We keep hearing from small job paint shops that spray plastic and metal covers by hand, all day, with one person. I'd like us to build them an automatic spray painting machine, the reciprocating kind that strokes its guns over the work on several axes. Count on 60 a year. The pieces are 300 to 450 mm across, up to 60 mm tall and up to 5 kg, and tops and sides have to be painted in one clamping. The paint is water-based only. The guns weigh up to 1.5 kg each, want 150 to 200 mm to the surface, and have to cross the piece at an even 700 mm/s. One operator should get 60 pieces an hour out of it, and load at 0.9 to 1.1 m height while it sprays.

It works at the mouth of the shop's water-washed booth, which is 2.6 m wide and 2.4 m high. Spraying happens inside only. The machine may stand out into the hall by 1.1 m, moving parts included, and reach 1.3 m into the booth. The booth floor catches and drains what falls on it, but nothing may drip in the hall. Shop floors are off by up to 20 mm, and 500 kg is all their stackers lift.

They have one 220 V single-phase 16 A socket, so 3.5 kW connected in all, and air at 6 bar. The booth brings a light curtain on the loading side and an extraction switch, both with five-pole M12 plugs at 24 V, and the machine has to obey them. After an emergency stop nothing heavy may sink. These people do their own repairs, so wearing parts should be ones they can buy anywhere.

# The design

## What the work asks of the guns

Sixty pieces an hour is one a minute. If two are sprayed together, each pair has 120 s, and the operator has the same time to load the next two. Reaching 700 mm/s before the paint starts takes a run-up: 55 mm at 4.5 m/s². A 60 mm piece sprayed from 200 mm needs the nozzle 260 mm above the fixture. Sides need a gun that tilts and a piece that turns.

I measure from the machine's front face, and put the booth mouth 800 mm behind it.

## Choices that set the layout

| Question | Chosen | Rejected, and why |
|---|---|---|
| Loading while spraying | Carrier with two rows of two fixtures, turned by 180° | Sideways shuttle: three places of 1.35 m make 4 m; the mouth is 2.6 m |
| Moving the guns | Gantry overhead | Jointed arm: its joints aren't shop repairs |
| Number of guns | Two, 750 mm apart like the spindles, sharing a 560 mm stroke | One: a 1,310 mm stroke, more than twice as long |
| Driving the bridge | One motor, both sides joined by a shaft | One side only: 470 N × 0.845 m = 400 Nm, up to 4.5 kN on guide blocks 88 mm apart |
| Standing firm | Outriggers, rear feet at 1,250 mm | Feet at 850 mm: it tips, see below |

## Room for the carrier to swing

Spindles stand 375 mm to each side and 400 mm from the swap axis, so the 600 mm fixtures sweep a radius of 548 + 300 = 848 mm. The rear posts therefore stand at the outer side only, 1,024 mm from the axis. Curved gussets carry the inner top beams from them.

Those beams run on to 1,950 mm and carry the bridge into the booth. The rear foot of the guide module that carries the Y motor puts about 320 N on its beam, 1,076 mm beyond the support. A 100 × 100 × 2.5 tube then sinks 0.7 mm, which a spray distance of 150 mm doesn't notice.

Limited to 800 N, the Y drive gives 800 N × 1.45 m height = 1,160 Nm of tipping; its peak of 1,400 N would give 2,030 Nm. With the bridge at the rear, I estimate the centre of mass 0.61 m ahead of the rear feet: 450 kg × 9.81 × 0.61 = 2,700 Nm. Without outriggers 930 Nm would remain, too little for either.

## Six motions and what drives them

Moving masses are estimates.

| Motion | Needs | Has |
|---|---|---|
| Y, bridge | 43.5 kg × 7.4 m/s² = 322 N | 2.39 Nm × 5 / 0.0239 m = 500 N, 470 after losses |
| X, carriage | 19.5 kg × 9.1 m/s² = 177 N | 2.39 × 2.5 / 0.0239 = 250 N, 235 after losses |
| Z, slide | 14.5 kg × 12.8 m/s² = 186 N | 1.27 × 2π / 0.010 = 800 N, 700 after losses |
| Tilt | 3 kg × 9.81 × 0.05 m = 1.5 Nm | 8 Nm, set by the belt |
| Spin, per pair | 0.33 kg m² × 12.6 rad/s² = 4.2 Nm | 17 Nm after the worm gearbox |
| Swap | 31 kg m² × 1.9 rad/s² = 59 Nm | 100 Nm |

The Y couplings are rated 21 Nm, or 880 N at the belt, so the drive's torque limit is set to 800 N, below its 1,400 N peak.

Y and X share one belt module: 15 mm rail, 25 mm belt, 30-tooth pulleys. Limit sensors trip 50 and 40 mm before the buffers; the decelerations above stop the axes in 43 and 35 mm, with 9 and 6 ms left to react. That is too short to count on, so a limit stop must use the full rated forces, which take 30 and 27 mm. Between the sensors, 815 and 560 mm are of use.

The 20 mm cross shaft, 3 mm in the wall and 1,550 mm long, twists 0.01 rad under its 6 Nm, or 0.24 mm at the belt. The bridge profile sags about 1 mm under the 19.5 kg carriage at its middle.

Z hangs from a 16 × 10 ball screw. That lead can run back, so the motor has a spring brake. The swap is a two-stop cam indexer with a hollow output. Leads rise through it and twist half a turn there and back, so no slip ring is needed.

## Keeping paint out

Each station's drive sits under a welded stainless cover. A V-ring under an acetal slinger seals each spindle, and a sheet cover guards the ball screw. The pan, 1,596 × 1,020 mm, lies under the whole front row and runs 220 mm into the booth; beyond it the booth floor takes the drips.

## Materials and processes at 60 a year

| Pieces | Material | Process, and what it asks |
|---|---|---|
| Frame | S235 tube and plate | Sawn or laser cut, welded, powder coated; top beams drilled after welding |
| Panels, pod, ducts | DC01 | Laser and brake; plain flanges |
| Pan, station covers | 304 | Laser and brake, corners TIG welded |
| Spindles, gun bar | 304 | Turned or ground; keyways milled |
| Belt module profiles | 6063-T6 | Extruded; one section for all three, about 250 m a year |
| Z profile | 6063-T6 | Extruded; about 31 m a year |
| Cheeks, sliders, blocks, fixture bars | 6061-T6 | Milled and anodised |
| Station trays, spindle beams, belt covers | 5052-H32 | Laser and brake |
| Drive shafts | C45 | Turned, ground, keyed |
| Slingers; hub gasket | Acetal; NBR | Turned; laser cut |

Motors, gearboxes, indexer, rails, screw, belts, pulleys, bearings, chains, guns, valves and switchgear are bought in common sizes, for the owner's repairs.

## Cables, hoses and stopping

The gantry's lines leave the cabinet through a riser behind the right column, then pass up to three chains with bend radii of 75, 60 and 70 mm. Paint hoses run unbroken to the guns.

On a stop the controller ramps the axes down. After 0.2 s the safety controller removes torque from all seven drives, sets the brakes and vents the triggers. While a row stands in front, the light curtain stops only the swap and that row's spin, so spraying goes on during loading. In the middle of a swap it acts as the stop button.

## Building and servicing it

Weld, drill and coat the frame; fit indexer, cabinet and pan; lower the column through the pan's standpipe; build the stations. Both Y modules go on as units, on slotted feet, so that the bridge sets them parallel. Then come their motor, the column panels with the air parts, the bridge, the bench-built Z slide, chains and hoses. The three guide belts are tensioned from outside, and hatches behind the riser reach the air parts. Both stations are lifted separately, and go on the arm at the booth.

## Check against the brief

- **Pieces 300 to 450 mm across:** met; the stops hold covers that are 257 to 607 mm wide inside, as their slots begin 100 mm from the spindle; from 150 mm they would start at 357 mm. Turned round, they take 157 to 507 mm from outside.
- **60 mm tall, guns at 150 to 200 mm:** met; nozzles work 62 to 292 mm above the fixture.
- **Tops and sides in one clamping:** met in reach for covers at least 15 mm deep inside, as the four stops hold them from there; the film is to be tested. Missed for covers that are shallower or have ribs in the stops' way: they are held from outside, where each stop hides up to 36 × 15 mm of the side. They need stops shaped to them, so the buyer must name such covers. At 45° and 200 mm the guns reach the largest piece's side from behind only, as it turns; from the front the bar stops 139 mm short. That spray points toward the hall, so extraction must be tested with it.
- **5 kg a piece:** met; with all of it on one arm's end the fixture bar sees 18 MPa, the swap arm stays under 20 MPa, and the 15 mm spindle sees most, 57 MPa at its keyway. They yield at about 240, 235 and 205 MPa, which leaves room for the belt's pull.
- **1.5 kg guns:** met; the 15 mm bar sags about 0.6 mm, and the spray distance may vary by 50 mm.
- **700 mm/s:** met, 800; a 450 mm piece with its run-ups takes the whole 560 mm of X, with nothing to spare at 4.5 m/s²; at the table's 9.1 m/s² each run-up shrinks to 27 mm.
- **60 pieces an hour:** to be tested. A coat in 50 mm steps is ten strokes of 0.95 s, and the swap takes 3.5 s of the 120.
- **Loading while spraying, at 0.9 to 1.1 m:** height met, 990 mm. No screen stands between the rows, so the operator's reach to the moving guns and the overspray on the front row are to be tested. The swap arm needs a screen between them and the frame a guard above it, both sized by that reach; the guns must then park behind before each swap. The model below lacks this screen and guard, the pan's lips, the covers for gantry motors and guide rails, and the ball screw's common ends, and each of them holds up its release.
- **Spraying inside only:** met for guns and round work, as a round 450 mm piece starts 85 mm behind the mouth; a square one's corners turn 8 mm out of it, so the controller must shut the triggers meanwhile; to be tested for the spray that points toward the hall.
- **Mouth 2.6 × 2.4 m:** met; 2,290 mm over the Y motor, 2,155 mm with Z at its top.
- **1.1 m out, 1.3 m in:** met; 938 mm with the carrier swinging, 1,100 mm at most with the pan's lips, and 1,153 mm. Two panels shut the cabinet's front and lift off once four screws each are out, as an open door would stand out about 1.6 m. They carry nothing electrical; masked from the coating under the screw heads, they are earthed by their screws.
- **No drips in the hall:** missed until the pan has lips. The air filter's drain hose runs over the rear plinth rail and ends 160 mm inside the booth, as straight below the filter it would drip in the hall. The pan catches the front row's paint at rest. During a swap a round piece swings 63 mm and the fixture's tips 138 mm past its front edge and 50 mm past its sides, to be tested. The pan needs lips that drain into it, fitted once it is in between the posts. They must reach beyond these swings, as drops fly on with the carrier's speed; how far is to be tested, and 1.1 m leaves them 300 mm in front.
- **20 mm floor error:** met; the eight feet screw out about 35 mm.
- **500 kg:** 450 kg estimated, but the pieces add up to nearer 490 kg; to be weighed. Screen, guard, lips and covers add to that, so both stations are lifted separately: at an estimated 25 kg each, 490 − 50 = 440 kg leaves 60 kg for the additions, to be weighed with them.
- **3.5 kW:** missed if all run at full load; motors of 3,300 W and 120 W for the 24 V supply make 3,420 W, and the motors' losses come on top. So the controller holds the swap and the front row's spin while the gantry moves: 3,420 − 800 = 2,620 W leaves 880 W for losses, to be tested. So is the current at work, as the drives draw it in short peaks and can pass 16 A before they reach 3.5 kW; if they do, they need a line choke.
- **Air at 6 bar:** met; the guns are rated for 6 bar, and three regulators set it down.
- **Curtain and extraction:** met, two M12 sockets; the curtain acts as told above, and without extraction the contactors and triggers stay off.
- **Nothing heavy sinks:** met at rest for Z and tilt by the brakes in their motors: Z's 14.5 kg turn its screw with 0.23 Nm, and such brakes hold about the motor's 1.27 Nm. The controller must close them within the 0.2 s, before the torque goes, or Z drops a little first; without one on tilt the guns could swing down slowly. The swap's stopping angle is to be tested.
- **Parts bought anywhere:** met for belts, bearings, rails and motors; missed for the ball screw, whose ends are machined to order. They must follow the common BK12 and BF12 pattern, and the blocks that hold them too. The new lengths move the bearing seats, so top block, end block and motor mount have to be worked out anew.

The gantry motors and guide rails stand uncovered in the mist. That stays open, even with water-based paint: covers for both have to be drawn before release. The Z profile's own die serves few metres, so its price and the extruder's least order must first be set against milling.

design.py (build123d, millimetres) builds the pieces and their assembly, and ends with product, the parts list, where each made piece names the folder of its shop programs. Its other words: bodies: what moves as one, the first standing still; joins: how the copies of a body hold; joints: a tree, each at 0 in the pose drawn; stops: copies that meet at the end of a range; couples: gears, screws, belts and cables; cables: drawn only; order: each copy with the way it comes from, and how far; show: about six seconds of the product at work; yearly: how many are made in a year; spec: the ratings, loads, sizes and flows of such a product; drives: what moves each axis; tools: tool points with their payload; tolerances: datums, sizes and fits that matter, by piece. Part 1 of 6:

FILE: design.py
"""Gantry reciprocating paint sprayer: Y, X and Z slides, a tilting bar with two guns, and four turning fixtures on a swap carrier."""

import math
from contextlib import contextmanager, nullcontext

from build123d import *


X, Y, Z = Vector(1, 0, 0), Vector(0, 1, 0), Vector(0, 0, 1)
CUT = Mode.SUBTRACT

# ---- Standard sizes: ISO 262 threads, ISO 273 clearance, ISO 4762 and ISO 7380 heads
PITCH = {3: 0.5, 4: 0.7, 5: 0.8, 6: 1, 8: 1.25, 10: 1.5, 12: 1.75}
CORE = {3: 2.5, 4: 3.3, 5: 4.2, 6: 5, 8: 6.8, 10: 8.5, 12: 10.2}
CLEAR = {3: 3.4, 4: 4.5, 5: 5.5, 6: 6.6, 8: 9, 10: 11}
SINK = {3: 6.5, 4: 8, 5: 9.5, 6: 11}
CAP_HEAD = {3: 5.5, 4: 7, 5: 8.5, 6: 10, 8: 13, 10: 16}
BUTTON_HEAD = {3: 5.7, 4: 7.6, 5: 9.5}
KEY_AF = {3: 2.5, 4: 3, 5: 4, 6: 5, 8: 6, 10: 8}
BEARINGS = {6000: (10, 26, 8, 15.1), 7001: (12, 28, 8, 17.1), 6002: (15, 32, 9, 20.4), 6204: (20, 47, 14, 28.6)}  # bore, outside, width, inner ring
KEY, KEY_L, KEY_SEAT = 5, 18, 3  # DIN 6885, 5 x 5
RIVET_NUT = {4: (6, 10), 5: (7, 12), 6: (9, 14)}  # hole and length, reduced head
FLAT_HEAD = (9, 0.8)  # of an M4 rivet nut that a cover bears on; between the nuts it is the cover's clearance
CLINCH_SHANK, CLINCH_BODY = (8.75, 2.2), (11, 4)  # self-clinching nut M6
STUD_L, STUD_COLLAR = 16, (6.5, 0.8)  # ISO 13918, M5
LEAD_IN, GRIP, K6 = 0.5, 0.02, 0.01  # chamfer on seats and shafts; a pressed seat is this much under size, a k6 shaft this much over
PLAY = 0.04  # on the diameter, inside bought units
EDGE_BREAK = 0.3  # on the cut edges of sheet that a hand meets

# ---- Frame
TUBE, TUBE_R = 100, 5
TUBE_WALL, BEAM_WALL = 2, 2.5
FOOT_H, FRAME_TOP = 35, 1315
PLINTH_TOP, BEAM_BOTTOM = FOOT_H + TUBE, FRAME_TOP - TUBE
OPENING, WIDTH, DEPTH, BEAM_L = 1600, 2240, 900, 1950
X_IN, X_OUT = OPENING / 2, WIDTH / 2
INNER_POST_X, OUTER_POST_X, COLUMN_X = X_IN + TUBE / 2, X_OUT - TUBE / 2, (X_IN + X_OUT) / 2
COLUMN_GAP, BAY = X_OUT - X_IN - 2 * TUBE, DEPTH - 2 * TUBE
BEARER_X = (150, 750)
FOOT_X, FOOT_M, FOOT_NUT, PAD, PAD_T = (-1040, 0, 1040), 12, (18, 6), 80, 12
OUTRIGGER_L = 400  # the plinth runs on under the overhang, so that 2700 Nm hold the front down against the Y drive's 1160, or 2000 without its torque limit
CAP_T = 3
GUSSET_W, GUSSET_H, GUSSET_DEEP, GUSSET_T, GUSSET_R, GUSSET_TIP, GUSSET_Y, GUSSET_VENT = 220, 205, 45, 3, 175, 30, 805, (25, -18)
LUG_H, LUG_T, STUD_X = 30, 8, 35
LUG_Z = {-1: (250, 1120), 1: (345, 955)}
PANEL_W, PANEL_T, PANEL_BOTTOM, LEFT_PANEL_TOP = 140, 2, 140, 1216
RISER_DEEP, RISER_LAP = 80, 15
WINDOW, SMALL_WINDOW, RISER_WINDOW_Z = (90, 70), (70, 36), 200
HATCH, HATCH_PLATE, HATCH_Z, HATCH_SCREWS = (90, 210), (110, 250), (420, 895), (35, 115)
LID_W, LID_Y, LID_SCREW_Y, LID_WINDOW_Y = 140, (60, 840), (80, 820), 700
DUCT_H = 60
SHEET = 1.5

# ---- Cabinet and pan
TABLE_Z, SMALL, STILE, SMALL_WALL, SMALL_R = 555, 40, 20, 2, 4
UPRIGHT_L = TABLE_Z - PLINTH_TOP - SMALL
UPRIGHT_X, UPRIGHT_Y, UPRIGHT_SCREWS = X_IN - SMALL / 2, (TUBE + SMALL / 2, DEPTH - SMALL / 2), (60, 320)
PANEL_SCREW_Z = [PLINTH_TOP + z for z in UPRIGHT_SCREWS]
PARTITION_Y, PARTITION_W, PARTITION_T, PARTITION_TOP, PARTITION_SCREW_X = 420, 1516, 2, 550, (-600, -200, 200, 600)
STRIP_X, STRIP_SCREW_X, STRIP_SCREW_Z = (728, 799), 743, (200, 460)
FLOOR_Y, FLOOR_SCREW_Y = (42, 419.5), (150, 400)
FRONT_SCREW_X, FRONT_SCREW_Z = (-740, -60, 60, 740), (PLINTH_TOP + STILE / 2, TABLE_Z - STILE / 2)
PAN_W, PAN_DEEP, PAN_H = 1596, 1020, 37
PAN_ANGLE, PAN_PLAY, PAN_EARTH_AT = (25, 22), 2, (-600, 13)
STANDPIPE_D, STANDPIPE_H, DRAIN_D, DRAIN_L, DRAIN_Y, PIPE_WALL = 127, 80, 38, 60, 970, 2
SIDE_WINDOW_Y, GLAND_AT, SOCKETS_AT, SOCKET_D = 222, (330, 170), ((220, 250), (265, 250)), 16
FAN_AT, FAN_HOLES, VENT_D, GRILLE, GRILLE_T, MAT = (260, 400), 52.5, 112, 150, 14, (122, 8)
ISOLATOR_Z, ISOLATOR, ISOLATOR_STUDS = 1000, (80, 120, 70), 68  # behind the left column

# ---- Pod and air panel
POD_W, POD_H, POD_DEEP, POD_LEAN, POD_Z, POD_BACK_T = 310, 318, 105, 8, 990, 2
POD_POST_Z, POD_SCREW_X, POD_SCREW_Y, POD_WINDOW_Z = (1030, 1200), 120, 16, 55
SCREEN, SCREEN_CUT, SCREEN_UP, SCREEN_STUDS = (274, 210), (246, 182), 203, (129, 80)
SWITCH_UP, SWITCH_PITCH, SWITCH_HOLE = 48, 89, 22.5
RESET_AT = (-POD_W / 2, 85, 62)  # in the pod's right cheek, outside the light curtain
GAUGE_Z, REGULATOR_Z, GAUGE_NECK, REGULATOR_NECK = (896, 708, 520), (801, 613, 425), 36, 28
MANIFOLD_AT, VALVES_AT, AIR_SCREWS = (0, 570), ((-30, 700), (30, 700)), 12  # inside the riser
FILTER_AT, SHUT_OFF_AT = (-20, 640), (20, 640)  # on the riser's back
BULKHEADS_AT, BULKHEAD_D = ((-14, 280), (14, 280)), 14  # air in, air to the paint tank
PAINT_GLANDS_AT, PAINT_GLAND_D = ((-42, 280), (42, 280)), 16  # the paint hoses pass unbroken

# ---- Belt module, for both Y axes and X. Along it x, across it y, z from its underside
MODULE_W, MODULE_H, MODULE_WALL, MODULE_FLOOR, CHAMBER_W, CHAMBER_TOP, RAIL_SEAT = 60, 52, 5, 4, 28, 11, 18
MODULE_GROOVES, MODULE_TIES, TIE_Y = (24, 35), (12, 30), 19
RAIL, RAIL_PITCH, RAIL_SINK = 15, 60, 5.3  # HGR15
RAIL_HOLE_ZONE = 0.2  # position of the threads under a module's rail; the rail is ordered to the same, so both stay within the screws' 0.5 of play
BLOCK_W, BLOCK_L, BLOCK_H, BLOCK_GAP, BLOCK_HOLES, BLOCK_THREAD, BLOCK_X = 34, 61.4, 28, 4.3, 13, 5, 44  # HGH15CA
BELT_PITCH, BELT_T, PITCH_LINE = 5, 1.7, 0.57  # HTD 5M
MAIN_TEETH, MAIN_BELT_W, NARROW_BELT_W, NARROW_PULLEY_W, SHAFT_D = 30, 25, 15, 19, 15
AXIS_Z, PULLEY_U = 30, 48
END_W, END_H, END_PLATE_T, CHEEK_L, CHEEK_T = 70, 60, 8, 85, 20
CHEEK_Y, CHEEK_H, CHEEK_GAP = (END_W - CHEEK_T) / 2, END_H - SHEET, END_W - 2 * CHEEK_T
CHEEK_SCREW_U, CHEEK_SINK, SIDE_HOLES = 9, 20, (27, 15)
END_SCREWS, TENSION_SCREWS, WINDOW_U, WINDOW_H, WINDOW_R, TENSION_U, AXLE_D = 23, 8, (32, 72), 26, 4.5, (38, 65), 12
Y_FOOT, Y_FOOT_SCREWS = (-42, 138, 23), ((103, 125), 17)
Y_FOOT_SLOT = 8  # across the module, so that the bridge sets the two rails parallel
BRIDGE_FOOT, BRIDGE_FOOT_SCREWS = (-42, 90, 24), ((8, 72), 12)
FOOT_SEAT = 16
SADDLE_Z, SADDLE_W, SADDLE_T, SADDLE_SINK, SADDLE_SCREW_Y = RAIL_SEAT + BLOCK_H, 46, 9, 7, 18
SLIDER_L, SLIDER_W, SLIDER_Z, SLIDER_CHANNEL = 150, 96, (48, 86), 66
BELT_TOP, TOOTH = SADDLE_Z + SADDLE_T, (3.2, 2.2)
SADDLE_TEETH, SADDLE_RELIEFS = ([side * (k + 0.5) * BELT_PITCH for side in (-1, 1) for k in teeth] for teeth in ((0, 1, 2, 3, 4, 8, 9, 13, 14), (6, 11)))
RELIEF_W = 2 * BELT_PITCH + TOOTH[0]  # three teeth wide, over the block screws
STOP_L, STOP_T, STOP_Z, STOP_ROWS, STOP_PITCH, STOP_BAR_Z, BUFFER_L, BUFFER_STUD = 45, 8, (38, 84), (45, 76), 15, (62, 84), 18, 95
BUFFER_Z, STOP_THREAD = sum(STOP_BAR_Z) / 2, 20
SENSOR, SENSOR_L, SENSOR_HOLES, SENSOR_REACH, SENSOR_GAP = 18, 36, 5.25, 32, 2.5
DOG, DOG_EDGE = (20, 14), 3.2
LIMIT_DOG_L, LIMIT_DOG_SCREWS = 90, 18  # it trips X 40 and Y 50 before the buffers; from 800 mm/s they stop in 35 and 43
FLAG_HUB, FLAG_R, FLAG_T, FLAG_ANGLE = 32, 22, 6, 110  # the sector whose edge is a turning axis's home
SENSOR_OFF, Y_DOG_Y, X_DOG_Z = SHEET + SENSOR_GAP, 36.5, 5  # from a sensor's face to the aluminium under its dog, which it doesn't sense

# ---- Y axis
MODULE_X, Y_MIDDLE, Y_PROFILE_L, Y_RAIL_L, Y_Z = 845, 1165, 1294, 1200, FRAME_TOP + Y_FOOT[2]
BRIDGE_Y, Y_RANGE, Y_STOPS, Y_SENSORS = 925, (-265, 650), (543, 1722), ((720, 1), (1570, 1), (665, -1))  # home, rear and front sensor, each with its side
Y_SHAFT_Y = Y_MIDDLE + Y_PROFILE_L / 2 + PULLEY_U
CROSS_D, CROSS_WALL, COUPLING, COUPLING_FROM, SPIDER_GAP, KEY_HOLE = 20, 3, (40, 50, 17, 5), 37, 2, 8  # a coupling's diameter, length, hub and screw
SHAFT_SHORT, SHAFT_LONG, X_SHAFT_LONG, SHAFT_HOLE = 25, COUPLING_FROM + COUPLING[2], 68, 24
ADAPTER, ADAPTER_L, ADAPTER_BORE, ADAPTER_FLOOR, ADAPTER_SCREWS, GEARBOX_PILOT, GEARBOX_L, Y_RATIO = 94, 67, 46, 4, 40, 50, 95, 5

# ---- X axis
X_PROFILE_L, X_RAIL_L, X_Z = 1610, 1500, Y_Z + SLIDER_Z[1] + BRIDGE_FOOT[2]
CARRIAGE_X, X_TRAVEL, X_STOP, X_SENSORS = 244, 640, 474, (-325, 36, 325)
X_RANGE = (-X_TRAVEL / 2 - CARRIAGE_X, X_TRAVEL / 2 - CARRIAGE_X)
X_TEETH, X_MOTOR_UP, MOTOR_PLATE_T, MOTOR_SLOT, X_BELT_Y = (24, 60), 109, 10, 9.5, 58.5
GUARD, GUARD_UP, GUARD_POSTS, GUARD_POST_L = (106, 190, 30), 42, (14, 60), 30
TRAY_X, TRAY_Y, TRAY_H = (-828, 892), (-127, -53), 38
TRAY_ARM_X, TRAY_ARM, TRAY_ARM_SCREWS = (-660, 700), (70, 6), 22

# ---- Z axis, about the ball screw
Z_Y, Z_RANGE, Z_LEAD = 1050, (-140, 110), 10
Z_W, Z_DEEP, Z_BOTTOM, Z_L, Z_WALLS = 48, 68, 1318, 510, (6, 3, 4)  # walls: front, left, rear
Z_TOP, Z_RAIL_L, Z_BLOCKS = Z_BOTTOM + Z_L, 480, (1478, 1570)
Z_PORTS, Z_TIES, Z_DOGS, DOG_X = (18, 27), (7, 27), (1511, 1761), 11
CARRIAGE_W, CARRIAGE_T, CARRIAGE_Z, CARRIAGE_BOLTS, CARRIAGE_SINK = 84, 15, (1430, 1612), (22, (63, 78)), 41
CARRIAGE_FRONT = BRIDGE_Y + SLIDER_W / 2 - Z_Y
NUT_SEAT, NUT_ARM_T, NUT_ARM_W, NUT_NECK, NUT_LEG_X, NUT_ARM_SCREWS = 1495, 30, 39, 10, (27, 42), (7, 23)
SCREW_COVER_Z, HOSE_CLAMP, HOSE_CLAMP_Z, HOSE_CLAMP_SCREWS, HOSE_X, HOSE_Y = (30, 255, 480), (30, 39, 30), 82, 8, 7, (46, 55, 64)  # behind the profile, from its foot
NUT_D, NUT_L, NUT_FLANGE, NUT_CIRCLE, SCREW_D = 28, 47, (48, 40, 10), 38, 16  # ball nut 1610
TOP_BLOCK_H, END_BLOCK_H, MOTOR_MOUNT_W, MOTOR_MOUNT_H, MOUNT_SCREWS = 22, 23, 60, 65, (12, (7, 52))
FLOAT = 2  # the screw's lower bearing slides this far in its seat
Z_COUPLING, Z_COUPLING_BORES, Z_COUPLING_UP = (30, 35, 11, 3), (10, 14), 11
BUMPER, BUMPER_STUD, BUMPER_Y, Z_STOP, Z_STOP_SCREWS, Z_STOP_POST = 10, 6, 13.5, (12, 40, 25), (10, 18), 10
Z_STOPS = ((NUT_SEAT + NUT_FLANGE[2] + 5 + BUMPER - Z_RANGE[0], -1), (NUT_SEAT - NUT_ARM_T - BUMPER - Z_RANGE[1], 1))  # the height of each block's face, and the way it looks
MOUNT_Z = Z_TOP + TOP_BLOCK_H
Z_MOTOR_Z = MOUNT_Z + MOTOR_MOUNT_H

# ---- Gun tilt
BAR_Z, BAR_L, TILT_Z, TILT_TEETH, TILT_BELT_X, TILT_RATIO, TILT_RANGE = 1262, 670, 1862, 24, -42.5, 50, (-95, 95)  # the controller keeps 5 degrees off the stops
FOOT_BLOCK_X, FOOT_BLOCK_H, FOOT_LIP, BAR_CAP, BAR_CAP_CIRCLE, COLLAR = (-24, 34), 57, 4, (48, 17), 39, (25, 12)
FOOT_BLOCK_Z = Z_BOTTOM - END_BLOCK_H - FOOT_BLOCK_H
STOP_FINGER, STOP_FINGER_HUB, TILT_STOP_R, BAR_SPACER, BAR_KEY_L = (27, 10, 8), 34, 24, (20, 5), 25
STOP_FINGER_X = FOOT_BLOCK_X[0] + FOOT_LIP - BAR_SPACER[1] - STOP_FINGER[2]
BAR_KEY_X, COLLAR_SET_X = TILT_BELT_X + (BAR_KEY_L - KEY_L) / 2 + 1, FOOT_BLOCK_X[1] + COLLAR[1] / 2
HEAD_L, HEAD_Z, HEAD_POCKET, HEAD_EAR_T, HEAD_SLOT, REDUCER_L, REDUCER_SCREWS = 31, (-32, 34), 46, 5, 4, 30, (28.5, 12)
HEAD_EAR, HEAD_SCREWS = 51, ((-14, 14), 42)
TILT_FLAG_X, TILT_SENSOR_D = TILT_BELT_X - (NARROW_PULLEY_W + FLAG_T) / 2, 8
HEAD_PLATE_X, HEAD_PLATE_T, HEAD_PLATE_SCREWS, HEAD_PLATE_TIES = (-91, -21), 2, ((-68, -53), 26), (-25.5, (-7, 17))
COVER_X, COVER_POSTS_Z, COVER_POST_L, POST_STUD = -85.5, [z - way * Z_STOP_POST for z, way in Z_STOPS], 60, 8
GUN_X, CLAMP_X, CLAMP, ROD_DROP, ROD_D, ROD_L, PINCH_Z, SLIT = 375, 320, (30, 25, (-51, 21)), 28, 10, 100, (14, -42), 1.5
GUN_AHEAD, NOZZLE_DROP = 12, 52
HOSE_FOOT, HOSE_CREST, HOSE_RISE = (140, 110), (270, 265), 100

# ---- Cables and hoses, outside
MAINS, POWER, SIGNAL, LEAD, BOND, HOSE, TRIGGER_HOSE = 9, 8, 6, 4, 3, 8, 6

# ---- Cable chains: fixed run, moving run and bend radius
CHAIN_W, CHAIN_H, CHAIN_PITCH, CHAIN_SIDE, CHAIN_END, CHAIN_END_WALL, CHAIN_SCREWS = 68, 35, 45, 5, 30, 5, 20
CHAIN_DIVIDER, CHAIN_COMB = 1.5, (12, 5, 3)  # between hoses and motor cables; the teeth that the lines are tied to
Y_CHAIN, X_CHAIN, Z_CHAIN = (165, 435, 75), (245, 465, 60), (390, 150, 70)
Y_CHAIN_AT, X_CHAIN_BEND, Z_CHAIN_AT = (960, 1170, 1272), -236, (78, 912.5, 2010)
Y_TRAY_Y, Y_TRAY_SCREWS, Y_TRAY_SCREW_Z = (990, 1560), (1040, 1270, 1500), 1240
BRACKET_T, Y_BRACKET_SCREWS, X_BRACKET_SCREWS, Z_BRACKET_SCREWS = 2, ((-60, -30), 55), ((-62, -38), 72), (34, 64)

# ---- Swap carrier and stations
SWAP_Y, ROW_Y, SPINDLE_X = 710, 400, 375
BASE_PLATE, BASE_PLATE_T = ((-200, 220), (-148, 148)), 12
CABLE_CLAMP, CABLE_CLAMP_Y, CABLE_PITCH = (68, 16, 40), -80, 9
SPACER, INDEXER_X, INDEXER_W, INDEXER_H, INDEXER_FEET = (40, 60), (-100, 190), 220, 200, ((-65, 155), 125)
CAM_X, CAM_Z, CAM_D, GEARMOTOR_SCREWS, OUTPUT_H = 110, 100, 25, (62, 52), 15
INDEXER_Z = PLINTH_TOP + BASE_PLATE_T + SPACER[1]
STATION_FLAG, STATION_FLAG_T, STATION_ANGLE = (76, 20, 12), 2, -45  # its tab's reach, width and drop
COLUMN_Z, COLUMN_D, COLUMN_WALL, FLANGE_T, SPIGOT = INDEXER_Z + INDEXER_H + OUTPUT_H + STATION_FLAG_T, 102, 5, 12, 3
LOWER_D, LOWER_CIRCLE, LOWER_BORE, UPPER_D, UPPER_CIRCLE, UPPER_BORE, ARM_HOLE, SKIRT = 116, 70, 50, 180, 136, 90, 100, (168, 3, 70)
ARM_W, ARM_H, ARM_WALL, ARM_TOP, ARM_CAP = 200, 40, 4, 735, (210, 44, 10)
HUB_COVER_D, HUB_COVER_CIRCLE, GASKET_T, GASKET_SQUEEZE = 140, 122, 2, 0.3
STATION, BEAM_COVER, COVER_T, COVER_SCREW_X, COVER_SCREW_Z = (1010, 420, 86), (945, 100, 81), 1.2, (-410, 0, 410), 20
ARM_L = 2 * ROW_Y + STATION[1] - 2 * CAP_T
STATION_T, STATION_LIP, STATION_SCREWS, LEAD_HOLE, COVER_OPENING = 4, 34, (75, 165), (60, 100, 28), (880, 84)
STATION_LEADS = ((POWER, -4.5, 0), (SIGNAL, 4.5, 0), (LEAD, 0, 8), (BOND, 0, -8))  # motor, encoder, sensor and earth, each with its place in the grommet
STATION_EARTH_AT = (-65, 95)
WORM_SCREWS, WORM_OFFSET, WORM_H, WORM_FLANGE_X, SPIN_RATIO = ((-27, 27), (-30, 54)), 30, 63, 55, 20
HOUSING_D, HOUSING_BORE, HOUSING_H, HOUSING_LIP, HOUSING_CIRCLE, HOUSING_CAP_T = 76, 40, 70, 6, 62, 4
HOUSING_Z = ARM_TOP + STATION_T
SPINDLE_BEAM_L, SPINDLE_BEAM_Y, SPINDLE_BEAM_T, SPINDLE_BEAM_FOOT, SPINDLE_BEAM_SCREWS = 860, (-60, 125), 3, 28, (130, 270, 410)
SPINDLE_BEAM_Z = HOUSING_Z + HOUSING_H + HOUSING_CAP_T
SPIN_BELT_Z, SPIN_SLOT, SPIN_LEAD_X, BUSH_D = (839, 861), 6, 250, 8
SPINDLE = ((20 + K6, HOUSING_H - HOUSING_LIP), (25, 14), (SHAFT_D, 139))  # diameter and length of each step, from below
SLINGER, SLINGER_BOSS, V_RING_H, HUB_Z, HUB, HUB_FLANGE, HUB_SCREWS, HUB_PILOT = (76, 8), (28, 6), 4.5, 930, (28, 42), (100, 8), 35, 10
FIXTURE_Z = HUB_Z + HUB[1] + HUB_FLANGE[1]
FIXTURE, FIXTURE_SLOT = (600, 40, 10), (100, 282)
FINGER_R, FINGER, FINGER_T, KNOB_R, KNOB_STUD = 222, (36, 42, 15), 3, 197, 18  # set for a cover 444 wide inside

# ---- Servo motors: flange, pilot, bolt circle, screw, shaft, shaft length, stator, brake and encoder lengths
SERVO_750 = (80, 70, 90, 6, 19, 35, 100, 0, 25)
SERVO_400 = (60, 50, 70, 5, 14, 30, 85, 0, 22)
SERVO_400_BRAKE = (60, 50, 70, 5, 14, 30, 80, 32, 18)
SERVO_200 = (60, 50, 70, 5, 14, 25, 66, 32, 22)
SERVO_FLANGE_T = 8

# ---- Controls on the partition, x and z
DRIVES_X, DRIVES_Z, DRIVE, INVERTER_X, INVERTER = (90, 165, 240, 315, 390, 465), 400, (55, 140, 160), 560, (72, 125, 145)
MAINS_FILTER_AT, MAINS_FILTER = (-690, 250), (60, 45, 90)
DIN_L, SHORT_DIN_L = 460, 190
DIN_RAILS = ((-400, 430, DIN_L), (-400, 250, DIN_L), (-45, 430, SHORT_DIN_L))
BOARD_AT, BOARD, BOARD_HOLES, BOARD_HOLE_D, BOARD_LIFT = (-90, 250), (100, 70, 1.6), (45, 30), 3.2, 8
FRAME_EARTH_Z = 340
BRIDGE_EARTH_AT, SLIDE_EARTH_Z = (-25, 48), 50
BOARD_SUPPLY, BOARD_INPUTS, BOARD_OUTPUTS = (-37, 20), (-37, -10), ((37, 21), (37, 7), (37, -7), (37, -21))  # the brakes of Z and tilt, then the triggers
PARTITION_WINDOW_AT, EARTH_AT, BOND_AT, EARTH_LUG_T, LUG_MOUTH = (-150, 175), (-700, 170), (330, 290), 1.6, Vector(20, 0, 3.2)


# ======== Features

def pm(a):
    return (-a, a)


def grid(xs, ys, zs):
    """Every point that these coordinates give; each is a number or several."""
    xs, ys, zs = (v if isinstance(v, (tuple, list)) else (v,) for v in (xs, ys, zs))
    return [(x, y, z) for x in xs for y in ys for z in zs]


def ring(circle, count, z, start=0):
    """Points on a bolt circle about the z axis."""
    turns = [math.radians(start + k * 360 / count) for k in range(count)]
    return [(circle / 2 * math.cos(t), circle / 2 * math.sin(t), z) for t in turns]


def at(point, z=Z, x=None):
    """A place at the point, with its z axis, and its x axis if that matters."""
    return Plane(point, x_dir=x, z_dir=z).location


def slab(xs, ys, zs, mode=Mode.ADD):
    """A block between these coordinates."""
    with Locations((sum(xs) / 2, sum(ys) / 2, sum(zs) / 2)):
        Box(abs(xs[1] - xs[0]), abs(ys[1] - ys[0]), abs(zs[1] - zs[0]), mode=mode)


def rods(points, way, d, length, mode=Mode.ADD):
    """Cylinders that run from the points along the way."""
    with Locations(*[at(p, way) for p in points]):
        Cylinder(d / 2, length, align=(Align.CENTER, Align.CENTER, Align.MIN), mode=mode)


def drill(points, out, d, depth):
    """Holes into a face that looks along out."""
    rods(points, -out, d, depth, CUT)


def counterbore(points, out, m, depth, sunk):
    drill(points, out, CLEAR[m], depth)
    drill(points, out, SINK[m], sunk)


def tap(points, out, m, depth):
    """Blind threads; the core hole goes three pitches further."""
    drill(points, out, m, depth)
    drill(points, out, CORE[m], depth + 3 * PITCH[m])


def seat(point, out, d, depth):
    """A bore that fits, with its lead-in."""
    drill([point], out, d, depth)
    with Locations(at(point, -out)):
        Cone(d / 2 + LEAD_IN, d / 2, LEAD_IN, align=(Align.CENTER, Align.CENTER, Align.MIN), mode=CUT)


def prism(shape, plane, amount, mode=Mode.ADD):
    """Extrudes a flat shape, drawn about the origin, from the plane."""
    extrude(plane * shape, amount=amount, dir=plane.z_dir, mode=mode)


def rounded(w, h, r, centre=(0, 0)):
    with BuildSketch(mode=Mode.PRIVATE) as shape:
        with Locations(centre):
            RectangleRounded(w, h, r)
    return shape.sketch


def slots(centres, length, d, turn=0):
    with BuildSketch(mode=Mode.PRIVATE) as shape:
        with Locations(*centres):
            SlotOverall(length, d, rotation=turn)
    return shape.sketch


def polygon(points):
    return Face(Wire.make_polygon(points))


def regular(across_flats, sides):
    r = across_flats / 2 / math.cos(math.pi / sides)
    return polygon([(r * math.cos(t), r * math.sin(t)) for t in ((2 * k + 1) * math.pi / sides for k in range(sides))])


def turned(outline):
    """Revolves an outline of (diameter, z) about the z axis."""
    revolve(polygon([(d / 2, 0, z) for d, z in outline]), Axis.Z)


def sector(r0, r1, z0, z1, start, angle, mode=Mode.ADD):
    """A part of a ring about the z axis."""
    revolve(Rot(0, 0, start) * polygon([(r0, 0, z0), (r1, 0, z0), (r1, 0, z1), (r0, 0, z1)]), Axis.Z, angle, mode=mode)


def stepped(steps, start=0, bore=0, edge=LEAD_IN):
    """The outline of a shaft or bush from its steps (diameter, length), chamfered on every outer corner."""
    points, z = [], start
    for k, (d, length) in enumerate(steps):
        before, after = steps[k - 1][0] if k else 0, steps[k + 1][0] if k + 1 < len(steps) else 0
        points += [(d - 2 * edge, z), (d, z + edge)] if before < d else [(d, z)]
        z += length
        points += [(d, z - edge), (d - 2 * edge, z)] if after < d else [(d, z)]
    return [(bore, start), *points, (bore, z)]


def keyway(d, z, length):
    """A closed DIN 6885 keyway on the +x side of a shaft along z."""
    prism(slots([(0, z)], length, KEY, 90), Plane.YZ.offset(d / 2 - KEY_SEAT), KEY, CUT)


def key_size(d):
    """The width of a shaft's DIN 6885 key, and how far it stands proud."""
    return (KEY, KEY - KEY_SEAT) if d <= 17 else (6, 2.5) if d <= 22 else (8, 3)


def keyed_bore(d, z0, z1, play=0):
    width, proud = key_size(d)
    drill([(0, 0, z1)], Z, d + play, z1 - z0)
    slab((0, d / 2 + proud + 0.3), pm((width + play) / 2 + 0.01), (z0, z1), CUT)


def spigot(d):
    """It stands under z = 0 and centres a housing in a bore of this size."""
    turned([(0, -SPIGOT), (d - 0.02 - 2 * LEAD_IN, -SPIGOT), (d - 0.02, LEAD_IN - SPIGOT), (d - 0.02, 0), (0, 0)])


def tube(way, w, h, wall, r, length):
    """A hollow section from the origin along x, y or z; w lies along the next axis."""
    plane = Plane((0, 0, 0), x_dir=(way.Z, way.X, way.Y), z_dir=way)
    prism(rounded(w, h, r), plane, length)
    prism(rounded(w - 2 * wall, h - 2 * wall, r - wall), plane, length, CUT)


def mitre(point, out):
    """Saws off what lies beyond the point, along out."""
    split(bisect_by=Plane(point, z_dir=out), keep=Keep.BOTTOM)


def flange(edge, width, angle, flat, t, r=None):
    """Folds a flange on a sheet's edge. The plane edge lies on the underside, x along the edge and y outward; a positive angle folds up.
    flat is a length, or a shape that starts at y = 0. Gives the plane at the flange's far edge."""
    r = r or t
    hinge = Axis(edge.origin + edge.z_dir * (t + r if angle > 0 else -r), edge.x_dir * math.copysign(1, angle))
    revolve(edge * polygon([(-width / 2, 0, 0), (width / 2, 0, 0), (width / 2, 0, t), (-width / 2, 0, t)]), hinge, abs(angle))
    start = Plane(hinge.position + (edge.origin - hinge.position).rotate(Axis((0, 0, 0), hinge.direction), abs(angle)), x_dir=edge.x_dir, z_dir=edge.z_dir.rotate(Axis((0, 0, 0), hinge.direction), abs(angle)))
    if isinstance(flat, (int, float)):
        prism(leaf(width, flat), start, t)
        return Plane(start.origin + start.y_dir * flat, x_dir=start.x_dir, z_dir=start.z_dir)
    prism(flat, start, t)


def leaf(width, length):
    return polygon([(-width / 2, 0), (width / 2, 0), (width / 2, length), (-width / 2, length)])


def rim(point, out, up=Z):
    """The plane of a sheet's edge at the point, for flange()."""
    return Plane(point, x_dir=out.cross(up), z_dir=up)


def tray(length, width, height, t):
    """A sheet on z = 0 with four sides folded up, radius t; the corners are relieved, and close to 0.3."""
    a, b = length / 2 - 2 * t, width / 2 - 2 * t
    slab(pm(a), pm(b), (0, t))
    for out, reach, half in ((X, a, b), (-X, a, b), (Y, b, a), (-Y, b, a)):
        flange(rim(out * reach, out), 2 * half, 90, leaf(2 * (half + t - 0.2), height - 2 * t), t)


def break_edges(t, size, longer_than=10):
    """Chamfers the outline of a flat or folded sheet on both sides, but for the short edges in its corners; with a size of 0 it stays as the laser leaves it."""
    skin = [edge for face in faces() if 2 * face.area > t * face.outer_wire().length for edge in face.outer_wire().edges()]
    if size:
        chamfer([edge for edge in skin if skin.count(edge) == 1 and edge.length > longer_than], size)


def tip_d(teeth):
    """Across the teeth of an HTD 5M pulley."""
    return round(teeth * BELT_PITCH / math.pi - 2 * PITCH_LINE, 1)


def rail_holes(length):
    count = round(length / RAIL_PITCH)
    return [(k - (count - 1) / 2) * RAIL_PITCH for k in range(count)]


def din_screws(length):
    return pm(length / 2 - 15) + (0,) * (length > SHORT_DIN_L)


def coupling_screws(size):
    """The clamp screw of each hub; both heads look along +y."""
    d, length, hub, _ = size
    return [(0.36 * d, 4, hub / 2), (-0.36 * d, 4, length - hub / 2)]


def servo_holes(servo, z):
    return ring(servo[2], 4, z, 45)


# ======== Welded frame

def frame_tube(way, length, wall=TUBE_WALL):
    tube(way, TUBE, TUBE, wall, TUBE_R, length)


def small_tube(way, length, w=SMALL, h=SMALL):
    tube(way, w, h, SMALL_WALL, SMALL_R, length)


def nut_holes(points, out, m=5):
    """Holes for rivet nuts, through one wall of a tube."""
    drill(points, out, RIVET_NUT[m][0], BEAM_WALL)


def make_plinth_rail():
    with BuildPart() as rail:
        frame_tube(X, WIDTH)
        mitre((TUBE / 2, 0, 0), Y - X)
        mitre((WIDTH - TUBE / 2, 0, 0), Y + X)
        drill(grid([X_OUT + x for x in FOOT_X], 0, -TUBE / 2), -Z, FOOT_M + 2, TUBE_WALL)  # the feet's studs pass
    return rail.part


def make_mitred_rail():
    """The plinth's sides and the outer top beams."""
    with BuildPart() as rail:
        frame_tube(Y, DEPTH)
        mitre((0, TUBE / 2, 0), -Z - Y)
        mitre((0, DEPTH - TUBE / 2, 0), Y - Z)
        drill([(0, DEPTH / 2, -TUBE / 2)], -Z, 6, TUBE_WALL)  # vent
    return rail.part


def make_outrigger():
    with BuildPart() as outrigger:
        frame_tube(Y, OUTRIGGER_L)
        drill([(0, OUTRIGGER_L - TUBE / 2, -TUBE / 2)], -Z, FOOT_M + 2, TUBE_WALL)  # the foot's stud passes
    return outrigger.part


def make_bearer():
    with BuildPart() as bearer:
        frame_tube(Y, BAY)
        nut_holes(grid(0, [y - TUBE for y in FLOOR_SCREW_Y], TUBE / 2), Z)
    return bearer.part


def make_side_rail():
    with BuildPart() as rail:
        frame_tube(Y, BAY)
        drill([(0, BAY / 2, -TUBE / 2)], -Z, 6, TUBE_WALL)  # vent
    return rail.part


def make_post():
    with BuildPart() as post:
        frame_tube(Z, FRAME_TOP - PLINTH_TOP)
        mitre((0, 0, FRAME_TOP - PLINTH_TOP - TUBE / 2), Y + Z)
    return post.part


def make_pod_post():
    with BuildPart() as post:
        add(make_post())
        nut_holes(grid(0, -TUBE / 2, [z - PLINTH_TOP for z in POD_POST_Z]), -Y)
    return post.part


def foot_screws(side):
    """Where the feet of a Y module are bolted to its beam."""
    along, across = Y_FOOT_SCREWS
    return grid([side * MODULE_X + x for x in pm(across)], [Y_MIDDLE + end * (Y_PROFILE_L / 2 + u) for end in (-1, 1) for u in along], FRAME_TOP)


def top_beam(side):
    """Its holes are drilled after welding, from one jig across both beams."""
    frame_tube(Y, BEAM_L, BEAM_WALL)
    mitre((0, TUBE / 2, 0), -Z - Y)
    nut_holes([(x - side * INNER_POST_X, y, TUBE / 2) for x, y, _ in foot_screws(side)], Z, 6)


def make_left_beam():
    with BuildPart() as beam:
        top_beam(-1)
    return beam.part


def make_right_beam():
    with BuildPart() as beam:
        top_beam(1)
        nut_holes(grid(TUBE / 2, Y_TRAY_SCREWS, Y_TRAY_SCREW_Z - FRAME_TOP + TUBE / 2), X)
    return beam.part


def make_tie():
    with BuildPart() as tie:
        frame_tube(X, COLUMN_GAP)
        nut_holes([(COLUMN_GAP / 2, TUBE / 2 - LID_SCREW_Y[0], TUBE / 2)], Z)  # for the lid; turned down it is the vent
    return tie.part


def make_beam_cap():
    with BuildPart() as cap:
        prism(rounded(TUBE, TUBE, TUBE_R), Plane.XY, CAP_T)
    return cap.part


def make_gusset_plate():
    """Its square corner is at the origin; it reaches along +x and -y."""
    with BuildPart() as plate:
        with BuildSketch():
            Rectangle(GUSSET_W, GUSSET_H, align=(Align.MIN, Align.MAX))
            with Locations((GUSSET_W, -GUSSET_TIP - GUSSET_R)):
                Circle(GUSSET_R, mode=CUT)
        extrude(amount=GUSSET_T)
        drill([(*GUSSET_VENT, 0)], -Z, 6, GUSSET_T)
    return plate.part


def make_gusset_arch():
    """The rolled strip between a gusset's two plates, about the centre of its curve."""
    with BuildPart() as arch:
        with BuildSketch():
            Circle(GUSSET_R + GUSSET_T)
            Circle(GUSSET_R, mode=CUT)
            Rectangle(2 * GUSSET_R, 2 * GUSSET_R, align=(Align.MAX, Align.MIN), mode=Mode.INTERSECT)
        extrude(amount=GUSSET_DEEP - 2 * GUSSET_T)
    return arch.part


def gusset_end(length):
    with BuildPart() as end:
        slab((0, length - GUSSET_T), (0, GUSSET_DEEP - 2 * GUSSET_T), (0, GUSSET_T))
    return end.part


def make_gusset_tip():
    return gusset_end(GUSSET_TIP)


def make_gusset_heel():
    return gusset_end(GUSSET_W - GUSSET_R)


def make_foot_pad():
    with BuildPart() as pad:
        prism(rounded(PAD, PAD, 8), Plane.XY, PAD_T)
        drill([(0, 0, PAD_T)], Z, FOOT_M, PAD_T)  # M12
    return pad.part


def make_panel_lug():
    with BuildPart() as lug:
        slab(pm(COLUMN_GAP / 2), pm(LUG_H / 2), (0, LUG_T))
        drill(grid(pm(STUD_X), 0, LUG_T), Z, CLEAR[8], LUG_T)  # wide enough for the weld's scatter
    return lug.part


def cable_clamp_screws(z):
    return grid([PARTITION_WINDOW_AT[0] + k * CABLE_PITCH for k in (-4, 2)], CABLE_CLAMP_Y, z)


def make_indexer_plate(edge_break=EDGE_BREAK):
    (x0, x1), (y0, y1) = BASE_PLATE
    with BuildPart() as plate:
        prism(rounded(x1 - x0, y1 - y0, 10, ((x0 + x1) / 2, 0)), Plane.XY, BASE_PLATE_T)
        drill(grid(INDEXER_FEET[0], pm(INDEXER_FEET[1]), BASE_PLATE_T), Z, 10, BASE_PLATE_T)  # M10
        drill(cable_clamp_screws(BASE_PLATE_T), Z, 5, BASE_PLATE_T)  # M5
        break_edges(BASE_PLATE_T, edge_break)
    return plate.part


def make_duct():
    """The cable trough between the two right top beams."""
    length, half = BAY - RISER_DEEP, COLUMN_GAP / 2 - 2 * SHEET
    with BuildPart() as duct:
        slab(pm(half), pm(length / 2), (0, SHEET))
        for out in (X, -X):
            flange(rim(out * half, out), length, 90, DUCT_H - 2 * SHEET, SHEET)
    return duct.part


def make_stile():
    with BuildPart() as stile:
        small_tube(Z, TABLE_Z - PLINTH_TOP, STILE, SMALL)
    return stile.part


def make_front_rail():
    with BuildPart() as rail:
        small_tube(X, OPENING - 2 * STILE, SMALL, STILE)
        nut_holes(grid([X_IN - STILE + x for x in FRONT_SCREW_X], -SMALL / 2, 0), -Y)
    return rail.part


def make_centre_post():
    with BuildPart() as post:
        small_tube(Z, UPRIGHT_L)
        drill([(0, SMALL / 2, UPRIGHT_L / 2)], Y, 6, SMALL_WALL)  # vent
    return post.part


def make_upright():
    with BuildPart() as upright:
        small_tube(Z, UPRIGHT_L)
        nut_holes(grid(SMALL / 2, 0, UPRIGHT_SCREWS), X)
        nut_holes(grid(0, SMALL / 2, UPRIGHT_SCREWS), Y)
    return upright.part


def make_table_side():
    with BuildPart() as rail:
        small_tube(Y, DEPTH - SMALL)
    return rail.part


def make_table_rail():
    with BuildPart() as rail:
        small_tube(X, OPENING - 2 * SMALL)
        nut_holes(grid([X_IN - SMALL + x for x in PARTITION_SCREW_X], -SMALL / 2, 0), -Y)
    return rail.part


# ======== Panels, pan and pod

def column_panel(top):
    """Its face is z = 0, and y is the height above the floor; studs are welded on its back."""
    prism(rounded(PANEL_W, top - PANEL_BOTTOM, 2, (0, (top + PANEL_BOTTOM) / 2)), Plane.XY, -PANEL_T)


def make_left_panel(edge_break=EDGE_BREAK):
    with BuildPart() as panel:
        column_panel(LEFT_PANEL_TOP)
        break_edges(PANEL_T, edge_break)
    return panel.part


def make_air_panel(edge_break=EDGE_BREAK):
    with BuildPart() as panel:
        column_panel(POD_Z - 1)
        drill(grid(0, GAUGE_Z, 0), Z, GAUGE_NECK + 0.5, PANEL_T)
        drill(grid(0, REGULATOR_Z, 0), Z, REGULATOR_NECK + 0.5, PANEL_T)
        break_edges(PANEL_T, edge_break)
    return panel.part


def air_screws(place):
    return grid([place[0] + x for x in pm(AIR_SCREWS)], place[1], 0)


def hatch_screws(z):
    return grid(pm(HATCH_SCREWS[0]), [z + y for y in pm(HATCH_SCREWS[1])], 0)


def make_riser():
    """The channel behind the right column. Its back is z = 0, and y is the height above the floor."""
    low, high, half = PLINTH_TOP + 2, BEAM_BOTTOM - 2, COLUMN_GAP / 2 - 2 * SHEET
    with BuildPart() as riser:
        slab(pm(half), (low, high), (0, SHEET))
        for out in (X, -X):
            flange(rim(out * half + Y * (low + high) / 2, out), high - low, 90, RISER_DEEP + RISER_LAP - 2 * SHEET, SHEET)
        prism(rounded(*WINDOW, 10, (0, RISER_WINDOW_Z)), Plane.XY, SHEET, CUT)
        drill([p for place in (FILTER_AT, SHUT_OFF_AT, MANIFOLD_AT, *VALVES_AT) for p in air_screws(place)], -Z, CLEAR[4], SHEET)
        drill([(*place, 0) for place in BULKHEADS_AT], -Z, BULKHEAD_D + 0.5, SHEET)
        drill([(*place, 0) for place in PAINT_GLANDS_AT], -Z, PAINT_GLAND_D + 0.5, SHEET)
        for z in HATCH_Z:
            prism(rounded(*HATCH, 10, (0, z)), Plane.XY, SHEET, CUT)
            drill(hatch_screws(z), -Z, RIVET_NUT[4][0], SHEET)
    return riser.part


def make_hatch():
    """Behind it a straight driver reaches the air panel's nuts, and a hand the valves and hoses."""
    with BuildPart() as hatch:
        prism(rounded(*HATCH_PLATE, 6), Plane.XY, SHEET)
        drill(hatch_screws(0), -Z, CLEAR[4], SHEET)
    return hatch.part


def make_duct_lid(edge_break=EDGE_BREAK):
    with BuildPart() as lid:
        prism(rounded(LID_W, LID_Y[1] - LID_Y[0], 4, (0, sum(LID_Y) / 2)), Plane.XY, SHEET)
        drill(grid(0, LID_SCREW_Y, 0), -Z, CLEAR[5], SHEET)
        prism(rounded(*WINDOW, 10, (0, LID_WINDOW_Y)), Plane.XY, SHEET, CUT)
        break_edges(SHEET, edge_break)
    return lid.part


def side_panel():
    """x is the distance from the front, y the height above the floor."""
    prism(rounded(DEPTH - TUBE - 2, TABLE_Z - PLINTH_TOP - 4, 2, ((DEPTH + TUBE + 2) / 2, (TABLE_Z + PLINTH_TOP) / 2)), Plane.XY, SHEET)
    drill(grid(UPRIGHT_Y, PANEL_SCREW_Z, 0), -Z, CLEAR[6], SHEET)
    drill([(*FAN_AT, 0)], -Z, VENT_D, SHEET)  # under a filter
    drill(fan_screws(), -Z, CLEAR[4], SHEET)


def fan_screws():
    return grid([FAN_AT[0] + x for x in pm(FAN_HOLES)], [FAN_AT[1] + y for y in pm(FAN_HOLES)], 0)


def make_left_side(edge_break=EDGE_BREAK):
    with BuildPart() as panel:
        side_panel()
        drill([(*place, 0) for place in SOCKETS_AT], -Z, SOCKET_D + 0.5, SHEET)
        drill([(*GLAND_AT, 0)], -Z, 20.5, SHEET)  # M20 gland
        drill([(*BOND_AT, 0)], -Z, 5, SHEET)  # the earth stud is pressed in
        break_edges(SHEET, edge_break)
    return panel.part


def make_right_side(edge_break=EDGE_BREAK):
    with BuildPart() as panel:
        side_panel()
        prism(rounded(*WINDOW, 10, (SIDE_WINDOW_Y, RISER_WINDOW_Z)), Plane.XY, SHEET, CUT)
        break_edges(SHEET, edge_break)
    return panel.part


def make_rear_panel(edge_break=EDGE_BREAK):
    with BuildPart() as panel:
        prism(rounded(OPENING, TABLE_Z - PLINTH_TOP - 4, 2, (0, (TABLE_Z + PLINTH_TOP) / 2)), Plane.XY, SHEET)
        drill(grid((-UPRIGHT_X, 0, UPRIGHT_X), PANEL_SCREW_Z, 0), -Z, CLEAR[6], SHEET)
        break_edges(SHEET, edge_break)
    return panel.part


BEARERS = [side * x for side in (-1, 1) for x in BEARER_X]


def make_cabinet_floor(edge_break=EDGE_BREAK):
    with BuildPart() as floor:
        prism(rounded(PARTITION_W + 2, FLOOR_Y[1] - FLOOR_Y[0], 2, (0, sum(FLOOR_Y) / 2)), Plane.XY, SHEET)
        drill(grid(BEARERS, FLOOR_SCREW_Y, 0), -Z, CLEAR[6], SHEET)
        break_edges(SHEET, edge_break)
    return floor.part


def unit_screws(x, z, size):
    """The two fixing points of a unit on the partition."""
    return grid(x, [z + y for y in pm(size[2] / 2 + 8)], 0)


def partition_screws():
    """Those of the units, of the rails and of the two strips."""
    units = [*[(x, DRIVES_Z, DRIVE) for x in DRIVES_X], (INVERTER_X, DRIVES_Z, INVERTER), (*MAINS_FILTER_AT, MAINS_FILTER)]
    return [p for unit in units for p in unit_screws(*unit)], [(x + along, z, 0) for x, z, length in DIN_RAILS for along in din_screws(length)], grid(pm(STRIP_SCREW_X), STRIP_SCREW_Z, 0)


def board_posts():
    return grid([BOARD_AT[0] + x for x in pm(BOARD_HOLES[0])], [BOARD_AT[1] + y for y in pm(BOARD_HOLES[1])], 0)


def make_partition():
    """Its rear face is z = 0, and y is the height above the floor."""
    t, low = PARTITION_T, PLINTH_TOP + SHEET
    with BuildPart() as partition:
        slab(pm(PARTITION_W / 2), (low + 2 * t, PARTITION_TOP), (0, t))
        flange(rim((0, low + 2 * t, 0), -Y), PARTITION_W, 90, 30, t)
        drill(grid(BEARERS, low, PARTITION_Y - FLOOR_SCREW_Y[1]), -Y, CLEAR[6], t)
        drill(grid(PARTITION_SCREW_X, TABLE_Z - SMALL / 2, 0), -Z, CLEAR[6], t)
        drill(sum(partition_screws(), []), -Z, RIVET_NUT[4][0], t)
        drill(board_posts(), -Z, 4.2, t)  # standoffs are pressed in
        drill([(*EARTH_AT, 0)], -Z, 5, t)  # the earth stud is pressed in
        prism(rounded(*SMALL_WINDOW, 10, PARTITION_WINDOW_AT), Plane.XY, t, CUT)
    return partition.part


def make_partition_strip():
    """It shuts the gap through which the partition's end passes the table rail; y is the height above the floor."""
    (inner, outer), top, step = STRIP_X, TABLE_Z - SMALL - 0.5, PLINTH_TOP + 8
    with BuildPart() as strip:
        slab((inner, outer), (step, top), (0, SHEET))
        slab((PARTITION_W / 2 + 2, outer), (PLINTH_TOP + SHEET + 0.5, top), (0, SHEET))
        drill(grid(STRIP_SCREW_X, STRIP_SCREW_Z, 0), -Z, CLEAR[4], SHEET)
    return strip.part


def make_front_panel(edge_break=EDGE_BREAK):
    """Two of them shut the cabinet's front and lift off; y is the height above the floor."""
    with BuildPart() as panel:
        prism(rounded(OPENING / 2 - 2, TABLE_Z - PLINTH_TOP - 4, 2, (0, (TABLE_Z + PLINTH_TOP) / 2)), Plane.XY, SHEET)
        drill(grid([x - OPENING / 4 for x in FRONT_SCREW_X[2:]], FRONT_SCREW_Z, 0), -Z, CLEAR[6], SHEET)  # masked from the coating under the heads, which earth it
        break_edges(SHEET, edge_break)
    return panel.part


def make_pan(edge_break=EDGE_BREAK):
    with BuildPart() as pan:
        tray(PAN_W, PAN_DEEP, PAN_H, SHEET)  # the corners are TIG welded
        drill([(0, SWAP_Y - PAN_DEEP / 2, 0)], -Z, STANDPIPE_D - 2 * PIPE_WALL, SHEET)
        drill([(0, DRAIN_Y - PAN_DEEP / 2, 0)], -Z, DRAIN_D - 2 * PIPE_WALL, SHEET)
        break_edges(SHEET, edge_break)
    return pan.part

def make_pan_angle():
    """Two of them stiffen the pan and drop between the rails, so that the standpipe stays off the column. Its upright's outer face is y = 0."""
    (width, height), t, length = PAN_ANGLE, SHEET, OPENING - 2 * (SMALL + PAN_PLAY)
    with BuildPart() as angle:
        slab(pm(length / 2), (2 * t, width), (-t, 0))
        flange(rim((0, 2 * t, 0), -Y, -Z), length, 90, height - 2 * t, t)
        drill([(PAN_EARTH_AT[0], 0, -PAN_EARTH_AT[1])], -Y, 5, t)  # the earth stud is pressed in
    return angle.part


def pipe(d, wall, length):
    with BuildPart() as piece:
        with BuildSketch():
            Circle(d / 2)
            Circle(d / 2 - wall, mode=CUT)
        extrude(amount=length)
    return piece.part


def make_standpipe():
    return pipe(STANDPIPE_D, PIPE_WALL, STANDPIPE_H)


def make_drain():
    return pipe(DRAIN_D, PIPE_WALL, DRAIN_L)


LEAN = math.radians(POD_LEAN)
POD_BACKWARD, POD_UPWARD = Vector(0, math.sin(LEAN), math.cos(LEAN)), Vector(0, math.cos(LEAN), -math.sin(LEAN))


def screen_studs():
    return grid(pm(SCREEN_STUDS[0]), pm(SCREEN_STUDS[1]), 0)


def make_pod(edge_break=EDGE_BREAK):
    """Its leaning face is z = 0, and y runs up the face from the lower edge."""
    t, half = SHEET, POD_W / 2 - 2 * SHEET
    lower, upper = (2 * t * math.tan(math.radians(angle / 2)) for angle in (90 + POD_LEAN, 90 - POD_LEAN))
    low, high = lower, POD_H / math.cos(LEAN) - upper
    heights = (t + 0.3, POD_H - t - 0.3)
    front = [POD_UPWARD * h + POD_BACKWARD * ((2 * t + h * math.sin(LEAN)) / math.cos(LEAN)) for h in heights]
    back = [POD_UPWARD * h + POD_BACKWARD * POD_DEEP for h in heights]
    with BuildPart() as pod:
        slab(pm(half), (low, high), (0, t))
        flange(rim((0, low, 0), -Y), 2 * half, 90 + POD_LEAN, leaf(2 * (half + t - 0.2), POD_DEEP - lower), t)
        flange(rim((0, high, 0), Y), 2 * half, 90 - POD_LEAN, leaf(2 * (half + t - 0.2), POD_DEEP - POD_H * math.tan(LEAN) - upper), t)
        for side in (-1, 1):
            cheek = polygon([(side * ((low + high) / 2 - p.Y), p.Z - 2 * t) for p in (*front, *back[::-1])])
            flange(rim((side * half, (low + high) / 2, 0), X * side), high - low, 90, cheek, t)
        prism(rounded(*SCREEN_CUT, 2, (0, SCREEN_UP)), Plane.XY, t, CUT)
        drill([(x, y + SCREEN_UP, 0) for x, y, _ in screen_studs()], -Z, CLEAR[4], t)
        drill(grid((-SWITCH_PITCH, 0, SWITCH_PITCH), SWITCH_UP, 0), -Z, SWITCH_HOLE, t)
        drill([RESET_AT], -X, SWITCH_HOLE, t)
        drill([X * x + POD_BACKWARD * (POD_DEEP - POD_SCREW_Y) for x in pm(POD_SCREW_X)], -POD_UPWARD, CLEAR[4], POD_H)
        break_edges(t, edge_break)
    return pod.part


def make_pod_back():
    """It lies on the posts with z = 0; y is the height above the pod's underside."""
    t, width = POD_BACK_T, POD_W - 4 * SHEET
    low, high = SHEET + FLAT_HEAD[1] + 2 * t, POD_H - SHEET - FLAT_HEAD[1] - 2 * t
    with BuildPart() as back:
        slab(pm(width / 2), (low, high), (0, t))
        flange(rim((0, low, 0), -Y), width, 90, 22, t)
        flange(rim((0, high, 0), Y), width, 90, 22, t)
        drill(grid(pm(POD_SCREW_X), POD_H, POD_SCREW_Y), Y, RIVET_NUT[4][0], POD_H)
        drill(grid(pm(OUTER_POST_X - COLUMN_X), [z - POD_Z for z in POD_POST_Z], 0), -Z, CLEAR[6], t)
        prism(rounded(*SMALL_WINDOW, 10, (0, POD_WINDOW_Z)), Plane.XY, t, CUT)
    return back.part


# ======== Belt modules

def module_section():
    """The extrusion: the belt returns in the chamber, and the rail lies in the trough."""
    inside = MODULE_W - 2 * MODULE_WALL
    with BuildSketch(mode=Mode.PRIVATE) as section:
        Rectangle(MODULE_W, MODULE_H, align=(Align.CENTER, Align.MIN))
        with Locations((0, MODULE_FLOOR)):
            Rectangle(CHAMBER_W, CHAMBER_TOP - MODULE_FLOOR, align=(Align.CENTER, Align.MIN), mode=CUT)
        with Locations((0, RAIL_SEAT)):
            Rectangle(inside, MODULE_H, align=(Align.CENTER, Align.MIN), mode=CUT)
        with Locations(*[(y, z) for y in pm(MODULE_W / 2) for z in MODULE_GROOVES]):
            Rectangle(3, 5, mode=CUT)
        fillet(section.vertices(), 0.5)
    return section.sketch


def profile_ties(length):
    return grid([end * (length / 2 - u) for end in (-1, 1) for u in MODULE_TIES], pm(TIE_Y), RAIL_SEAT)


def module_profile(length, rail_length):
    prism(module_section(), Plane.YZ.offset(-length / 2), length)
    drill(grid(rail_holes(rail_length), 0, RAIL_SEAT), Z, 4, RAIL_SEAT - CHAMBER_TOP)  # M4
    drill(profile_ties(length), Z, CLEAR[5], RAIL_SEAT)


def stop_screws(x, y, z):
    return grid((x - STOP_PITCH, x, x + STOP_PITCH), y, z)


def stop_threads(x):
    for side in (-1, 1):
        drill(stop_screws(x, side * MODULE_W / 2, STOP_ROWS[0]), Y * side, 4, MODULE_WALL)  # M4


Y_SENSOR_Z = SLIDER_Z[0] - SENSOR_OFF - SENSOR_REACH
X_SENSOR_Y = SLIDER_W / 2 - SENSOR_OFF - SENSOR_REACH


def make_left_profile():
    with BuildPart() as profile:
        module_profile(Y_PROFILE_L, Y_RAIL_L)
    return profile.part


def make_right_profile():
    with BuildPart() as profile:
        module_profile(Y_PROFILE_L, Y_RAIL_L)
        for y in Y_STOPS:
            stop_threads(y - Y_MIDDLE)
        for y, side in Y_SENSORS:
            tap(grid([y - Y_MIDDLE + x for x in pm(SENSOR_HOLES)], side * MODULE_W / 2, Y_SENSOR_Z), Y * side, 3, 7)
    return profile.part


def tray_arm_screws(x, z):
    return grid([x + along for along in pm(TRAY_ARM_SCREWS)], pm(TIE_Y), z)


def make_bridge_profile():
    with BuildPart() as profile:
        module_profile(X_PROFILE_L, X_RAIL_L)
        for x in pm(X_STOP):
            stop_threads(x)
        drill(grid([x + along for x in X_SENSORS for along in pm(SENSOR_HOLES)], X_SENSOR_Y, 0), -Z, 3, MODULE_FLOOR)  # M3
        for x in TRAY_ARM_X:
            tap(tray_arm_screws(x, 0), -Z, 5, 12)
    return profile.part


def module_foot(size):
    """It joins a profile's end, at x = 0, to the cheeks; its top is z = 0."""
    start, end, height = size
    slab((start, end), pm(END_W / 2), (-height, 0))
    tap(grid([-u for u in MODULE_TIES], pm(TIE_Y), 0), Z, 5, 14)
    tap(grid(CHEEK_SCREW_U, pm(CHEEK_Y), 0), Z, 6, 14)


def nose_screws(z):
    """A Y module's screws lie beyond its end plate, where a driver reaches them with the module complete."""
    return grid(Y_FOOT_SCREWS[0], pm(Y_FOOT_SCREWS[1]), z)


def make_module_foot():
    height, places = Y_FOOT[2], [p[:2] for p in nose_screws(0)]
    with BuildPart() as foot:
        module_foot(Y_FOOT)
        prism(slots(places, SINK[6] + Y_FOOT_SLOT, SINK[6], 90), Plane.XY, FOOT_SEAT - height, CUT)
        prism(slots(places, CLEAR[6] + Y_FOOT_SLOT, CLEAR[6], 90), Plane.XY, -height, CUT)
    return foot.part


def make_bridge_foot():
    height, (along, across) = BRIDGE_FOOT[2], BRIDGE_FOOT_SCREWS
    with BuildPart() as foot:
        module_foot(BRIDGE_FOOT)
        counterbore(grid(along, pm(across), 0), Z, 6, height, height - FOOT_SEAT)
    return foot.part


def side_holes(y):
    return grid([PULLEY_U + u for u in pm(SIDE_HOLES[0])], y, [AXIS_Z + z for z in pm(SIDE_HOLES[1])])


def end_screws(x, y, offset):
    return grid(x, y, [AXIS_Z + z for z in pm(offset)])


def cheek():
    slab((0, CHEEK_L), pm(CHEEK_T / 2), (0, CHEEK_H))
    counterbore([(CHEEK_SCREW_U, 0, CHEEK_H)], Z, 6, CHEEK_H, CHEEK_SINK)
    tap([(PULLEY_U, 0, CHEEK_H)], Z, 3, 7)
    tap(end_screws(CHEEK_L, 0, END_SCREWS), X, 4, 10)
    drill(side_holes(CHEEK_T / 2), Y, 5, CHEEK_T)  # M5
